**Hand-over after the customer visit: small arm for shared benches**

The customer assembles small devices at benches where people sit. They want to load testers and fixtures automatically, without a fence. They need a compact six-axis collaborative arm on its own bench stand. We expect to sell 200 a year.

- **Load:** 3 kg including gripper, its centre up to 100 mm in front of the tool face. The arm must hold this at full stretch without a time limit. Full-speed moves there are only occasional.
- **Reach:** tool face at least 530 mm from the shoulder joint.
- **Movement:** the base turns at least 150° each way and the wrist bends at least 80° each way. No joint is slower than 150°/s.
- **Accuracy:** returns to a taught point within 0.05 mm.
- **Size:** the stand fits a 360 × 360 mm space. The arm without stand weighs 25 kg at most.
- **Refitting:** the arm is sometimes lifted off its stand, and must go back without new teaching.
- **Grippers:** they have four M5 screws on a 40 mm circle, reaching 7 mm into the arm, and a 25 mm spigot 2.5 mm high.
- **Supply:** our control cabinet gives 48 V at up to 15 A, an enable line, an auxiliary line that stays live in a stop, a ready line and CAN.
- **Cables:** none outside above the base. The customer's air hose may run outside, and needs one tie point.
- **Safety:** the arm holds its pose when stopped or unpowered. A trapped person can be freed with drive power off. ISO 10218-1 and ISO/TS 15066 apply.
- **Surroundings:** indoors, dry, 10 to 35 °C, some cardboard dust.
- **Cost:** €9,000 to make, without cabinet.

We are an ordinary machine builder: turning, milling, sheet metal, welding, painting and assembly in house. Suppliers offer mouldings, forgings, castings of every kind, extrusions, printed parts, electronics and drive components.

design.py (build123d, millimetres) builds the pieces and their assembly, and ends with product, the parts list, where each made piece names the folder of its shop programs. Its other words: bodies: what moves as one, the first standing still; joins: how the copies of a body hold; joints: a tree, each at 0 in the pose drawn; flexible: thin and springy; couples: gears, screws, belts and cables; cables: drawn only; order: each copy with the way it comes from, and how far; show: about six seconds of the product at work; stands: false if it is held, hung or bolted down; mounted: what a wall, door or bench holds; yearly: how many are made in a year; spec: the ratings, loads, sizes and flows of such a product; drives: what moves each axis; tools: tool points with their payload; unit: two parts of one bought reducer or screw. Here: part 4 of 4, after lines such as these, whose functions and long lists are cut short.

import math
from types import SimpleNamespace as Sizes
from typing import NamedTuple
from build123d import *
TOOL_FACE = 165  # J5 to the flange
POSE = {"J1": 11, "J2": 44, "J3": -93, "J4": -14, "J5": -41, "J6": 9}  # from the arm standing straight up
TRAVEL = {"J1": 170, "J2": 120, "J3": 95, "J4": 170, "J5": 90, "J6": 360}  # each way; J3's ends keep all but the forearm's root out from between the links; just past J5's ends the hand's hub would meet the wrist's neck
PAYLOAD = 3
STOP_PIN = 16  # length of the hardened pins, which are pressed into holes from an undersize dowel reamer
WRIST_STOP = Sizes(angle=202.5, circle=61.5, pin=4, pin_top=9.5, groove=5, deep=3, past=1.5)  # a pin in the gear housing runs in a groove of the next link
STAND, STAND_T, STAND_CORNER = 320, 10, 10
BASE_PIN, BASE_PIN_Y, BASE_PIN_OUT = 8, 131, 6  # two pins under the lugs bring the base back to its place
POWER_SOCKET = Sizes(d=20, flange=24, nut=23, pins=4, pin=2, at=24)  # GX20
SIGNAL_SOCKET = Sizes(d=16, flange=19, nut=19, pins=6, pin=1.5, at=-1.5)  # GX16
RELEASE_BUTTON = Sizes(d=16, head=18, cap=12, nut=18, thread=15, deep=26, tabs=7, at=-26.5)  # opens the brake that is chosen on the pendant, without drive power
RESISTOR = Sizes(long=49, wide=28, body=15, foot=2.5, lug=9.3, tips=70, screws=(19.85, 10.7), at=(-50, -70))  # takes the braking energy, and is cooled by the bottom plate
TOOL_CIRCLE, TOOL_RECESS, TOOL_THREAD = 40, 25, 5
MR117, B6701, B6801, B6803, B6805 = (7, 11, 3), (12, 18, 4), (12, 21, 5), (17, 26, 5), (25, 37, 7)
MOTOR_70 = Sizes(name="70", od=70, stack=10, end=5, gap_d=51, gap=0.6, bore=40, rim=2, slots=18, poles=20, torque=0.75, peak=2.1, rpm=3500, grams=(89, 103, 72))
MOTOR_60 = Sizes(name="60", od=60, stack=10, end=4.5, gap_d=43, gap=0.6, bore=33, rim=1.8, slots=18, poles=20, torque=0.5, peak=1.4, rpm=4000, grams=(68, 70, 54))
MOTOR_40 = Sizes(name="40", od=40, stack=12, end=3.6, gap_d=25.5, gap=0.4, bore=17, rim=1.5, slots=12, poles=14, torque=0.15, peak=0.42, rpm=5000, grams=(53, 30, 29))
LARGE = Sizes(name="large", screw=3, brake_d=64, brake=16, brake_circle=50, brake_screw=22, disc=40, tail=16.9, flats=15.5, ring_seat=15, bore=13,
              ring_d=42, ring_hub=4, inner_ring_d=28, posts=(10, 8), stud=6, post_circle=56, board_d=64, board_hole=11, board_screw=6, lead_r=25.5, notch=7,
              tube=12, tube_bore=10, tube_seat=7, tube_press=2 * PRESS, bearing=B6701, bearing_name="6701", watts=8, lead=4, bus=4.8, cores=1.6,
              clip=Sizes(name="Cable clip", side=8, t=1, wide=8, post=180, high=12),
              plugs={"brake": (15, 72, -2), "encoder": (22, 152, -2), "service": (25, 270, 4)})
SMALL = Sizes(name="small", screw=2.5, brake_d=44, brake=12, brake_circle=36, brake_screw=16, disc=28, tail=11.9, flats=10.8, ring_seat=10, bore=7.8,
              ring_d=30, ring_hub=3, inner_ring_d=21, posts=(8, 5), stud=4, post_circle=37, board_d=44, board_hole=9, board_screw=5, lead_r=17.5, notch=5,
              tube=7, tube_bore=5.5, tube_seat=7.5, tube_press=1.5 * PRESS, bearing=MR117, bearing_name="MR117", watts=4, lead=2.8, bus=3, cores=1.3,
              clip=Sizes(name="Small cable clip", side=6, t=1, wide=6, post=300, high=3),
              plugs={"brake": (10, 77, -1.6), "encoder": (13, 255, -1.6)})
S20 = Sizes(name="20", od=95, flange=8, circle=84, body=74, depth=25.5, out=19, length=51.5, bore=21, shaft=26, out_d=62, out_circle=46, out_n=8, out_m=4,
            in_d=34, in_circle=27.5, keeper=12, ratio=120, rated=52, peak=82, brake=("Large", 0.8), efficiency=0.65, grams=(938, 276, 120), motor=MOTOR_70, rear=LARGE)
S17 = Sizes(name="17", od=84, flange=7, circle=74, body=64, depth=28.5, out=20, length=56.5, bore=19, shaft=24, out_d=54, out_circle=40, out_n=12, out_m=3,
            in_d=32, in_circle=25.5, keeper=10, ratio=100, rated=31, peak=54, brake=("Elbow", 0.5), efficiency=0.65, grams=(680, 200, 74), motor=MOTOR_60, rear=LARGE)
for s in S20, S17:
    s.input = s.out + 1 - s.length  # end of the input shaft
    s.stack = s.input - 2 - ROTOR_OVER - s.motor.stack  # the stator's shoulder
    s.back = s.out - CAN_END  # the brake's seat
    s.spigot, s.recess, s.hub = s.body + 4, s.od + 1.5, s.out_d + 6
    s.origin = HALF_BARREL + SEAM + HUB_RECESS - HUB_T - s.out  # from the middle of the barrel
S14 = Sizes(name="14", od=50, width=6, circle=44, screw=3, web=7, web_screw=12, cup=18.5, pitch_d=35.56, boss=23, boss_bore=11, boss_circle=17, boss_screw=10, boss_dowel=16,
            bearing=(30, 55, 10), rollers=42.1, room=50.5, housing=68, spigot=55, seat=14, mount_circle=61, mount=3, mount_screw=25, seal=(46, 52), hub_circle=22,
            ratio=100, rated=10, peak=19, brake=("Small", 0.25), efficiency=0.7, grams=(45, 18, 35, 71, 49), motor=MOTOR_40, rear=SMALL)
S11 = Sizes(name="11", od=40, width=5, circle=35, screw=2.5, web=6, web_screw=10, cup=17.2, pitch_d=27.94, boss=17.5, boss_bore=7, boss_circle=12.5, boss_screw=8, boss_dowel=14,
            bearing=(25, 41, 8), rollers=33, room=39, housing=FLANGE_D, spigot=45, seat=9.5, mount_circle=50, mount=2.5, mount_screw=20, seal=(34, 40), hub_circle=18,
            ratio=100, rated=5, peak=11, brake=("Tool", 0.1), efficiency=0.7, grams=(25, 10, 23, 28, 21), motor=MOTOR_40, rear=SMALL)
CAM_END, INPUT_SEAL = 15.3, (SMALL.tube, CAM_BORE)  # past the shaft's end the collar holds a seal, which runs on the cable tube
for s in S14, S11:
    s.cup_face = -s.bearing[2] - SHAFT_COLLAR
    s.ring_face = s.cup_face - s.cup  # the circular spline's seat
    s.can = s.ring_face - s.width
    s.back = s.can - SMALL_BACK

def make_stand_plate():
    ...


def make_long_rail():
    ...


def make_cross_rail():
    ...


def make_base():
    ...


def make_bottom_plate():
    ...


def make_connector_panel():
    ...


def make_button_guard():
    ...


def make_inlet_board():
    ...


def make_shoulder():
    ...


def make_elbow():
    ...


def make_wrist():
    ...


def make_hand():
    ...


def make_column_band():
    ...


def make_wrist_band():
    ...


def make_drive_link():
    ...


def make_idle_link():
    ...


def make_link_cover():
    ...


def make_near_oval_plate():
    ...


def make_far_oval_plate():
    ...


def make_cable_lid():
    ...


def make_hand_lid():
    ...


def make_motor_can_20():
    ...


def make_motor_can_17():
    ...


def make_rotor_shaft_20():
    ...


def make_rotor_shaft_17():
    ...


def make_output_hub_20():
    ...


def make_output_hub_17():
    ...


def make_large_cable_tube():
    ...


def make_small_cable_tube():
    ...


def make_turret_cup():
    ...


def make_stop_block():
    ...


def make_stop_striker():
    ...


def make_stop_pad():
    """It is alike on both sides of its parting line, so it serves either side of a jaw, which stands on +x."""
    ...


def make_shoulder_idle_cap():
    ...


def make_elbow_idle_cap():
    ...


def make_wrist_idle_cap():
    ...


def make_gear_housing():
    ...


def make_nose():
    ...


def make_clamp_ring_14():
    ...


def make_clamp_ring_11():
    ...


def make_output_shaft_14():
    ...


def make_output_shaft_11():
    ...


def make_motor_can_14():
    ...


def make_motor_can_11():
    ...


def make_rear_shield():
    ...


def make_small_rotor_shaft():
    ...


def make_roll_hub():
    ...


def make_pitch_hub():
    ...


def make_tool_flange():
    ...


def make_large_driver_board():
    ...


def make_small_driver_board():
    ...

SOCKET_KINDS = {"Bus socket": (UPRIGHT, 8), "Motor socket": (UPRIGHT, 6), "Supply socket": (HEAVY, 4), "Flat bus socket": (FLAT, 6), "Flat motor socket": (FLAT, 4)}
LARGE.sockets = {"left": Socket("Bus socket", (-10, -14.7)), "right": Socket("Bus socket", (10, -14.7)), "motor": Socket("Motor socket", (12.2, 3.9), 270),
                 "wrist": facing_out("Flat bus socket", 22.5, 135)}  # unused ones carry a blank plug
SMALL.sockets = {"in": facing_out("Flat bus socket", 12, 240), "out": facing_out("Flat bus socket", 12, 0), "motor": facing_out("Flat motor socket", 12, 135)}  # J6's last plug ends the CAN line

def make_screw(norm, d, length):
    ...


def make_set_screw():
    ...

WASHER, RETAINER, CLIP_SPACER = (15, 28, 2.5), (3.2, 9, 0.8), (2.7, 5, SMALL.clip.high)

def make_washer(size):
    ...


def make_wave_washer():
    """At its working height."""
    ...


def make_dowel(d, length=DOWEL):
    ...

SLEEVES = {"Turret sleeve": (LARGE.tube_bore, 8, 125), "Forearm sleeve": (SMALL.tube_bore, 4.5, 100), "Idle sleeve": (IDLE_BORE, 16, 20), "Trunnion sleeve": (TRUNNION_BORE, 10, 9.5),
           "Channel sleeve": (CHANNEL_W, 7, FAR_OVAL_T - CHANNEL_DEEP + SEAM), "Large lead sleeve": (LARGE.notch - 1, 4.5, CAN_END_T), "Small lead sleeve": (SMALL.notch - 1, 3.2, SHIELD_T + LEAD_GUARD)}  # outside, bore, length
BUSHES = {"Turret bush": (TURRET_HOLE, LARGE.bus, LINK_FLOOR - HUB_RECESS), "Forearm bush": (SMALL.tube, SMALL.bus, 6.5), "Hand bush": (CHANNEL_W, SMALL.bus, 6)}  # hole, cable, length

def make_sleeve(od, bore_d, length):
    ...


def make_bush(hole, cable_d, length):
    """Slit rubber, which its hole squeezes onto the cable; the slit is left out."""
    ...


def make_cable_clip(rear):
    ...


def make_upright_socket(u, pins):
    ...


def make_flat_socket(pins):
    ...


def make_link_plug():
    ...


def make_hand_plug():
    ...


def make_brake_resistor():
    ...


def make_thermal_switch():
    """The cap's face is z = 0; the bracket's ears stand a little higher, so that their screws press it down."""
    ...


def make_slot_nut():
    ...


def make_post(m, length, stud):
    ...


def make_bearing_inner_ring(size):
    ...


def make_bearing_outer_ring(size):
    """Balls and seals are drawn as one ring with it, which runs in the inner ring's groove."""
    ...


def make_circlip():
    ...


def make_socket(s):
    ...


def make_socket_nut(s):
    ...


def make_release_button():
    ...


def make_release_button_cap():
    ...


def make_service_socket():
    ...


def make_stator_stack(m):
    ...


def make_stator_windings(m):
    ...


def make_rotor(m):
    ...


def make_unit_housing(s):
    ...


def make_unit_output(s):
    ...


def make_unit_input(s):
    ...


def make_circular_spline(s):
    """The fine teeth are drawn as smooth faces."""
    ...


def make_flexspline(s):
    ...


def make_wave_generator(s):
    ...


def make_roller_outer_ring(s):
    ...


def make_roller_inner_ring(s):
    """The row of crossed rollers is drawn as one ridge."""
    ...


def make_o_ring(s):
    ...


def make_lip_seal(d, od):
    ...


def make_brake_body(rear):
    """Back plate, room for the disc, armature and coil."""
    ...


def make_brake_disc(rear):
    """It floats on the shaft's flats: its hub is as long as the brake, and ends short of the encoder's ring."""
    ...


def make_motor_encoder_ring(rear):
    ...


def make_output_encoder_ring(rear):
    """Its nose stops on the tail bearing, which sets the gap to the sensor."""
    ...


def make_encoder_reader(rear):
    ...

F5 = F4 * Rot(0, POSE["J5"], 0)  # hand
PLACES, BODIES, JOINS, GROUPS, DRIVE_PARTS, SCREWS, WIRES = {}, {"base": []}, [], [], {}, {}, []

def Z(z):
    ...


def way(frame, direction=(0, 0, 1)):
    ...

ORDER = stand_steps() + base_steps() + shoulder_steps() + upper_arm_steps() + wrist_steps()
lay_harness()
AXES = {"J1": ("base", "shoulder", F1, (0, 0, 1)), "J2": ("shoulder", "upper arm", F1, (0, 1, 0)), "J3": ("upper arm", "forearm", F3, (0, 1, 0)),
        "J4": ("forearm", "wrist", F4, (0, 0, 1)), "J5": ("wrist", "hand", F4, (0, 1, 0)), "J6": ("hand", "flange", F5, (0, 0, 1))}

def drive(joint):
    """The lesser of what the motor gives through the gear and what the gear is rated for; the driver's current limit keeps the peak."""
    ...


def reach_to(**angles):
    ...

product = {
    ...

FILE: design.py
    # The ranges are the controller's, which also keeps the hand off the base and the stand; J3's is a safety-rated limit. Hard stops lie just beyond those of J1, J4 and J5.
    "joints": [*[{"name": j, "type": "hinge", "on": on, "moves": moves, "at": list(frame.position), "axis": way(frame, axis), "range": [-TRAVEL[j] - POSE[j], TRAVEL[j] - POSE[j]]} for j, (on, moves, frame, axis) in AXES.items()],
               *[{"name": f"{j} rotor", "type": "hinge", "on": DRIVE_PARTS[j].body, "moves": f"{j} rotor", "at": list(frame.position), "axis": way(frame, axis)} for j, (_, _, frame, axis) in AXES.items()]],
    "couples": [{"follows": f"{j} rotor", "drive": j, "ratio": DRIVE_PARTS[j].size.ratio * (1 if j == "J3" else -1), "between": [DRIVE_PARTS[j].cam, DRIVE_PARTS[j].output], "unit": True} for j in AXES],  # J3's motor rides on the moving link
    "drives": [drive(j) for j in AXES],
    "tools": [{"on": "Tool flange-1", "at": list((F5 * Z(TOOL_FACE)).position), "payload_kg": PAYLOAD}],
    # Rails, all 48 V from the controller's cabinet; no mains enters the arm, and the power cable's screen earths the base through the socket's shell.
    #   Drive rail, 15 A: power socket and supply socket (two pins and two cores of AWG 16 a pole), 12 A fuse on the inlet board, J1 to J3 on two 0.75 mm2 cores and two pins a pole; J4 to J6 behind a 5 A fuse on J3's driver, 0.5 mm2.
    #   ENABLE, 0.8 A, fused 1.5 A: signal socket, a switch on the inlet board that opens when the drive rail fails, then to each driver, for its gate drivers' 12 V and its brake's coil (thin red leads).
    #   AUX, 0.1 A, fused 0.5 A, which the stop leaves on: signal socket, inlet board, then to each driver's 3.3 V for controller, CAN and encoder reader. So every axis is read, and reports, while it is stopped.
    #   READY: from AUX through the thermal switch on the brake resistor and back to the cabinet, whose contactors hold only while it is there.
    # Brakes: each driver switches its own coil, in series with ENABLE, and lets it go on a fault, a low rail (the wrist's fuse), a silent CAN line or its watchdog.
    # Stop: the pendant's button opens the contactors of the drive rail, and with a contact of its own ENABLE. The gates go dead and the springs close all brakes, whatever the motors feed back.
    # Release: the guarded button feeds ENABLE from AUX while it is held, and only the driver of the axis that is chosen on the pendant opens its brake, and closes it again above 5 degrees a second until the button is pressed anew; without the rail the gates stay dead.
    # Braking energy: from 54 V on the drive rail, the inlet board's chopper switches in the 5.6 ohm resistor (520 W for a moment), behind a slow 3 A fuse of its own.
    # J6's turn: its driver counts whole turns and keeps the count in a ferroelectric memory; with AUX off, the brake can't be opened.
    # Motors, rated and at the current limit: J1, J2 6.4 and 10 A, J3 5.2 and 9 A, on the large drivers' bridges and two pins a phase; J4, J5 2 and 3.8 A, J6 1 and 2.2 A, on the small ones'; red leads.
    # Encoders: each reader by its grey lead to its driver's SPI. CAN: signal socket, inlet board, then in the black harness from driver to driver; the service socket hangs on the J2 driver.
    # CAN has its two 120 ohm ends in the cabinet and in J6's last plug.
    "cables": WIRES,
    "order": GROUPS + ORDER,
    "show": [{"move": reach_to(J1=-55, J2=-30, J3=-70, J4=0, J5=-80, J6=0), "seconds": 1.4},
             {"move": reach_to(J2=-52, J3=-70, J5=-58), "seconds": 0.6},
             {"move": reach_to(J2=-15, J3=-65, J5=-85), "seconds": 0.6},
             {"move": reach_to(J1=120, J2=-25, J3=-60, J4=85, J5=-60, J6=190), "seconds": 1.6},
             {"move": reach_to(J2=-50, J3=-75, J4=0, J5=-55, J6=90), "seconds": 0.9},
             {"move": reach_to(**POSE), "seconds": 1.4}],
    "stands": False,
    "mounted": ["Long rail-1", "Long rail-2"],  # the stand is bolted to a bench by its rails' slots
    "spec": {"grams": 20000 + 10500, "volts": 48, "watts": 500,
             "mates": [["Tool flange-1", f"PCD {TOOL_CIRCLE}"]],
             "loads": [{"on": "Tool flange-1", "newtons": 10 * PAYLOAD, "way": [0, 0, -1]}, *[{"joint": j, "newton_metres": drive(j)["peak"]} for j in AXES]]},
}


def placed(name, piece):
    return [place * piece for place in PLACES[name]]


if __name__ == "__main__":
    assembly = Compound(children=[
        *placed("Long rail", make_long_rail()),  # Long rail
        *placed("Cross rail", make_cross_rail()),  # Cross rail
        *placed("Stand plate", make_stand_plate()),  # Stand plate
        *placed("Bottom plate", make_bottom_plate()),  # Bottom plate
        *placed("Inlet board", make_inlet_board()),  # Inlet board
        *placed("Base", make_base()),  # Base
        *placed("Rotor shaft 20", make_rotor_shaft_20()),  # Rotor shaft 20
        *placed("Motor can 20", make_motor_can_20()),  # Motor can 20
        *placed("Output hub 20", make_output_hub_20()),  # Output hub 20
        *placed("Large cable tube", make_large_cable_tube()),  # Large cable tube
        *placed("Large driver board", make_large_driver_board()),  # Large driver board
        *placed("Connector panel", make_connector_panel()),  # Connector panel
        *placed("Shoulder", make_shoulder()),  # Shoulder
        *placed("Turret cup", make_turret_cup()),  # Turret cup
        *placed("Column band", make_column_band()),  # Column band
        *placed("Shoulder idle cap", make_shoulder_idle_cap()),  # Shoulder idle cap
        *placed("Elbow", make_elbow()),  # Elbow
        *placed("Rotor shaft 17", make_rotor_shaft_17()),  # Rotor shaft 17
        *placed("Motor can 17", make_motor_can_17()),  # Motor can 17
        *placed("Output hub 17", make_output_hub_17()),  # Output hub 17
        *placed("Elbow idle cap", make_elbow_idle_cap()),  # Elbow idle cap
        *placed("Small rotor shaft", make_small_rotor_shaft()),  # Small rotor shaft
        *placed("Motor can 14", make_motor_can_14()),  # Motor can 14
        *placed("Rear shield", make_rear_shield()),  # Rear shield
        *placed("Output shaft 14", make_output_shaft_14()),  # Output shaft 14
        *placed("Small cable tube", make_small_cable_tube()),  # Small cable tube
        *placed("Clamp ring 14", make_clamp_ring_14()),  # Clamp ring 14
        *placed("Gear housing", make_gear_housing()),  # Gear housing
        *placed("Small driver board", make_small_driver_board()),  # Small driver board
        *placed("Idle link", make_idle_link()),  # Idle link
        *placed("Link cover", make_link_cover()),  # Link cover
        *placed("Drive link", make_drive_link()),  # Drive link
        *placed("Wrist", make_wrist()),  # Wrist
        *placed("Wrist idle cap", make_wrist_idle_cap()),  # Wrist idle cap
        *placed("Hand", make_hand()),  # Hand
        *placed("Motor can 11", make_motor_can_11()),  # Motor can 11
        *placed("Output shaft 11", make_output_shaft_11()),  # Output shaft 11
        *placed("Clamp ring 11", make_clamp_ring_11()),  # Clamp ring 11
        *placed("Nose", make_nose()),  # Nose
        *placed("Tool flange", make_tool_flange()),  # Tool flange
        *placed("Hand lid", make_hand_lid()),  # Hand lid
        *placed("Near oval plate", make_near_oval_plate()),  # Near oval plate
        *placed("Roll hub", make_roll_hub()),  # Roll hub
        *placed("Wrist band", make_wrist_band()),  # Wrist band
        *placed("Pitch hub", make_pitch_hub()),  # Pitch hub
        *placed("Far oval plate", make_far_oval_plate()),  # Far oval plate
        *placed("Cable lid", make_cable_lid()),  # Cable lid
        *placed("Stop block", make_stop_block()),  # Stop block
        *placed("Stop striker", make_stop_striker()),  # Stop striker
        *placed("Stop pad", make_stop_pad()),  # Stop pad
        *placed("Button guard", make_button_guard()),  # Button guard
        *placed("Slot nut", make_slot_nut()),  # Slot nut
        *placed("Power socket", make_socket(POWER_SOCKET)),  # Power socket
        *placed("Power socket nut", make_socket_nut(POWER_SOCKET)),  # Power socket nut
        *placed("Signal socket", make_socket(SIGNAL_SOCKET)),  # Signal socket
        *placed("Signal socket nut", make_socket_nut(SIGNAL_SOCKET)),  # Signal socket nut
        *placed("Standoff M3x8", make_post(3, 8, LARGE.stud)),  # Standoff M3x8
        *placed("Cable clip", make_cable_clip(LARGE)),  # Cable clip
        *placed("Reducer 20 output", make_unit_output(S20)),  # Reducer 20 output
        *placed("Reducer 20 input", make_unit_input(S20)),  # Reducer 20 input
        *placed("Stator 70", make_stator_stack(MOTOR_70)),  # Stator 70
        *placed("Windings 70", make_stator_windings(MOTOR_70)),  # Windings 70
        *placed("Rotor 70", make_rotor(MOTOR_70)),  # Rotor 70
        *placed("Bearing 6803 outer ring", make_bearing_outer_ring(B6803)),  # Bearing 6803 outer ring
        *placed("Bearing 6803 inner ring", make_bearing_inner_ring(B6803)),  # Bearing 6803 inner ring
        *placed("Reducer 20 housing", make_unit_housing(S20)),  # Reducer 20 housing
        *placed("Dowel 3x8", make_dowel(3)),  # Dowel 3x8
        *placed("Large motor encoder ring", make_motor_encoder_ring(LARGE)),  # Large motor encoder ring
        *placed("Large output encoder ring", make_output_encoder_ring(LARGE)),  # Large output encoder ring
        *placed("Large lead sleeve", make_sleeve(*SLEEVES["Large lead sleeve"])),  # Large lead sleeve
        *placed("Large brake", make_brake_body(LARGE)),  # Large brake
        *placed("Large brake disc", make_brake_disc(LARGE)),  # Large brake disc
        *placed("Standoff M3x10", make_post(3, 10, LARGE.stud)),  # Standoff M3x10
        *placed("Large encoder reader", make_encoder_reader(LARGE)),  # Large encoder reader
        *placed("Turret sleeve", make_sleeve(*SLEEVES["Turret sleeve"])),  # Turret sleeve
        *placed("Washer M14", make_washer(WASHER)),  # Washer M14
        *placed("Service socket", make_service_socket()),  # Service socket
        *placed("Idle sleeve", make_sleeve(*SLEEVES["Idle sleeve"])),  # Idle sleeve
        *placed("Reducer 17 output", make_unit_output(S17)),  # Reducer 17 output
        *placed("Reducer 17 input", make_unit_input(S17)),  # Reducer 17 input
        *placed("Stator 60", make_stator_stack(MOTOR_60)),  # Stator 60
        *placed("Windings 60", make_stator_windings(MOTOR_60)),  # Windings 60
        *placed("Rotor 60", make_rotor(MOTOR_60)),  # Rotor 60
        *placed("Reducer 17 housing", make_unit_housing(S17)),  # Reducer 17 housing
        *placed("Stator 40", make_stator_stack(MOTOR_40)),  # Stator 40
        *placed("Windings 40", make_stator_windings(MOTOR_40)),  # Windings 40
        *placed("Rotor 40", make_rotor(MOTOR_40)),  # Rotor 40
        *placed("Bearing 6801 outer ring", make_bearing_outer_ring(B6801)),  # Bearing 6801 outer ring
        *placed("Bearing 6801 inner ring", make_bearing_inner_ring(B6801)),  # Bearing 6801 inner ring
        *placed("Wave washer", make_wave_washer()),  # Wave washer
        *placed("Wave generator 14", make_wave_generator(S14)),  # Wave generator 14
        *placed("Flexspline 14", make_flexspline(S14)),  # Flexspline 14
        *placed("Output bearing 14 outer ring", make_roller_outer_ring(S14)),  # Output bearing 14 outer ring
        *placed("Output bearing 14 inner ring", make_roller_inner_ring(S14)),  # Output bearing 14 inner ring
        *placed("Lip seal 14", make_lip_seal(*S14.seal)),  # Lip seal 14
        *placed("Set screw", make_set_screw()),  # Set screw
        *placed("Circular spline 14", make_circular_spline(S14)),  # Circular spline 14
        *placed("Small motor encoder ring", make_motor_encoder_ring(SMALL)),  # Small motor encoder ring
        *placed("Small output encoder ring", make_output_encoder_ring(SMALL)),  # Small output encoder ring
        *placed("Small lead sleeve", make_sleeve(*SLEEVES["Small lead sleeve"])),  # Small lead sleeve
        *placed("Small brake", make_brake_body(SMALL)),  # Small brake
        *placed("Small brake disc", make_brake_disc(SMALL)),  # Small brake disc
        *placed("Standoff M2.5x8", make_post(2.5, 8, SMALL.stud)),  # Standoff M2.5x8
        *placed("Small encoder reader", make_encoder_reader(SMALL)),  # Small encoder reader
        *placed("Standoff M2.5x5", make_post(2.5, 5, SMALL.stud)),  # Standoff M2.5x5
        *placed("Bearing 6805 outer ring", make_bearing_outer_ring(B6805)),  # Bearing 6805 outer ring
        *placed("Bearing 6805 inner ring", make_bearing_inner_ring(B6805)),  # Bearing 6805 inner ring
        *placed("Circlip", make_circlip()),  # Circlip
        *placed("Retaining washer", make_washer(RETAINER)),  # Retaining washer
        *placed("Wave generator 11", make_wave_generator(S11)),  # Wave generator 11
        *placed("Flexspline 11", make_flexspline(S11)),  # Flexspline 11
        *placed("Output bearing 11 outer ring", make_roller_outer_ring(S11)),  # Output bearing 11 outer ring
        *placed("Output bearing 11 inner ring", make_roller_inner_ring(S11)),  # Output bearing 11 inner ring
        *placed("Lip seal 11", make_lip_seal(*S11.seal)),  # Lip seal 11
        *placed("Circular spline 11", make_circular_spline(S11)),  # Circular spline 11
        *placed("Dowel 2.5x8", make_dowel(2.5)),  # Dowel 2.5x8
        *placed("Forearm sleeve", make_sleeve(*SLEEVES["Forearm sleeve"])),  # Forearm sleeve
        *placed("Base pin", make_dowel(BASE_PIN, STAND_T + BASE_PIN_OUT)),  # Base pin
        *placed("Dowel 4x8", make_dowel(4)),  # Dowel 4x8
        *placed("Dowel 3x16", make_dowel(S14.screw, S14.boss_dowel)),  # Dowel 3x16
        *placed("Dowel 2.5x14", make_dowel(S11.screw, S11.boss_dowel)),  # Dowel 2.5x14
        *placed("Wrist stop pin", make_dowel(WRIST_STOP.pin, STOP_PIN)),  # Wrist stop pin
        *placed("Bearing 6701 outer ring", make_bearing_outer_ring(B6701)),  # Bearing 6701 outer ring
        *placed("Bearing 6701 inner ring", make_bearing_inner_ring(B6701)),  # Bearing 6701 inner ring
        *placed("Bearing MR117 outer ring", make_bearing_outer_ring(MR117)),  # Bearing MR117 outer ring
        *placed("Bearing MR117 inner ring", make_bearing_inner_ring(MR117)),  # Bearing MR117 inner ring
        *placed("Input seal", make_lip_seal(*INPUT_SEAL)),  # Input seal
        *placed("O-ring 14", make_o_ring(S14)),  # O-ring 14
        *placed("O-ring 11", make_o_ring(S11)),  # O-ring 11
        *placed("Elbow brake", make_brake_body(LARGE)),  # Elbow brake
        *placed("Elbow brake disc", make_brake_disc(LARGE)),  # Elbow brake disc
        *placed("Tool brake", make_brake_body(SMALL)),  # Tool brake
        *placed("Tool brake disc", make_brake_disc(SMALL)),  # Tool brake disc
        *placed("Release button", make_release_button()),  # Release button
        *placed("Release button cap", make_release_button_cap()),  # Release button cap
        *placed("Release button nut", make_socket_nut(RELEASE_BUTTON)),  # Release button nut
        *placed("Brake resistor", make_brake_resistor()),  # Brake resistor
        *placed("Thermal switch", make_thermal_switch()),  # Thermal switch
        *placed("Standoff M3x15", make_post(3, RESISTOR.body, LARGE.stud)),  # Standoff M3x15
        *placed("Bus socket", make_upright_socket(*SOCKET_KINDS["Bus socket"])),  # Bus socket
        *placed("Motor socket", make_upright_socket(*SOCKET_KINDS["Motor socket"])),  # Motor socket
        *placed("Supply socket", make_upright_socket(*SOCKET_KINDS["Supply socket"])),  # Supply socket
        *placed("Flat bus socket", make_flat_socket(6)),  # Flat bus socket
        *placed("Flat motor socket", make_flat_socket(4)),  # Flat motor socket
        *placed("Link plug", make_link_plug()),  # Link plug
        *placed("Hand plug", make_hand_plug()),  # Hand plug
        *placed("Small cable clip", make_cable_clip(SMALL)),  # Small cable clip
        *placed("Clip spacer", make_washer(CLIP_SPACER)),  # Clip spacer
        *placed("Standoff M3x12", make_post(3, LARGE.clip.high, LARGE.stud)),  # Standoff M3x12
        *placed("Trunnion sleeve", make_sleeve(*SLEEVES["Trunnion sleeve"])),  # Trunnion sleeve
        *placed("Channel sleeve", make_sleeve(*SLEEVES["Channel sleeve"])),  # Channel sleeve
        *placed("Turret bush", make_bush(*BUSHES["Turret bush"])),  # Turret bush
        *placed("Forearm bush", make_bush(*BUSHES["Forearm bush"])),  # Forearm bush
        *placed("Hand bush", make_bush(*BUSHES["Hand bush"])),  # Hand bush
        *placed("Button screw M2.5x6", make_screw(*SCREWS["Button screw M2.5x6"])),  # Button screw M2.5x6
        *placed("Button screw M4x10", make_screw(*SCREWS["Button screw M4x10"])),  # Button screw M4x10
        *placed("Button screw M4x8", make_screw(*SCREWS["Button screw M4x8"])),  # Button screw M4x8
        *placed("Cap screw M14x25", make_screw(*SCREWS["Cap screw M14x25"])),  # Cap screw M14x25
        *placed("Cap screw M2.5x10", make_screw(*SCREWS["Cap screw M2.5x10"])),  # Cap screw M2.5x10
        *placed("Cap screw M2.5x16", make_screw(*SCREWS["Cap screw M2.5x16"])),  # Cap screw M2.5x16
        *placed("Cap screw M2.5x20", make_screw(*SCREWS["Cap screw M2.5x20"])),  # Cap screw M2.5x20
        *placed("Cap screw M2.5x5", make_screw(*SCREWS["Cap screw M2.5x5"])),  # Cap screw M2.5x5
        *placed("Cap screw M2.5x8", make_screw(*SCREWS["Cap screw M2.5x8"])),  # Cap screw M2.5x8
        *placed("Cap screw M3x10", make_screw(*SCREWS["Cap screw M3x10"])),  # Cap screw M3x10
        *placed("Cap screw M3x12", make_screw(*SCREWS["Cap screw M3x12"])),  # Cap screw M3x12
        *placed("Cap screw M3x20", make_screw(*SCREWS["Cap screw M3x20"])),  # Cap screw M3x20
        *placed("Cap screw M3x22", make_screw(*SCREWS["Cap screw M3x22"])),  # Cap screw M3x22
        *placed("Cap screw M3x25", make_screw(*SCREWS["Cap screw M3x25"])),  # Cap screw M3x25
        *placed("Cap screw M3x5", make_screw(*SCREWS["Cap screw M3x5"])),  # Cap screw M3x5
        *placed("Cap screw M3x6", make_screw(*SCREWS["Cap screw M3x6"])),  # Cap screw M3x6
        *placed("Cap screw M3x8", make_screw(*SCREWS["Cap screw M3x8"])),  # Cap screw M3x8
        *placed("Cap screw M4x10", make_screw(*SCREWS["Cap screw M4x10"])),  # Cap screw M4x10
        *placed("Cap screw M4x12", make_screw(*SCREWS["Cap screw M4x12"])),  # Cap screw M4x12
        *placed("Cap screw M4x20", make_screw(*SCREWS["Cap screw M4x20"])),  # Cap screw M4x20
        *placed("Cap screw M4x8", make_screw(*SCREWS["Cap screw M4x8"])),  # Cap screw M4x8
        *placed("Cap screw M6x14", make_screw(*SCREWS["Cap screw M6x14"])),  # Cap screw M6x14
        *placed("Countersunk screw M2.5x8", make_screw(*SCREWS["Countersunk screw M2.5x8"])),  # Countersunk screw M2.5x8
        *placed("Countersunk screw M3x10", make_screw(*SCREWS["Countersunk screw M3x10"])),  # Countersunk screw M3x10
        *placed("Countersunk screw M4x16", make_screw(*SCREWS["Countersunk screw M4x16"])),  # Countersunk screw M4x16
        *placed("Countersunk screw M5x16", make_screw(*SCREWS["Countersunk screw M5x16"])),  # Countersunk screw M5x16
    ])
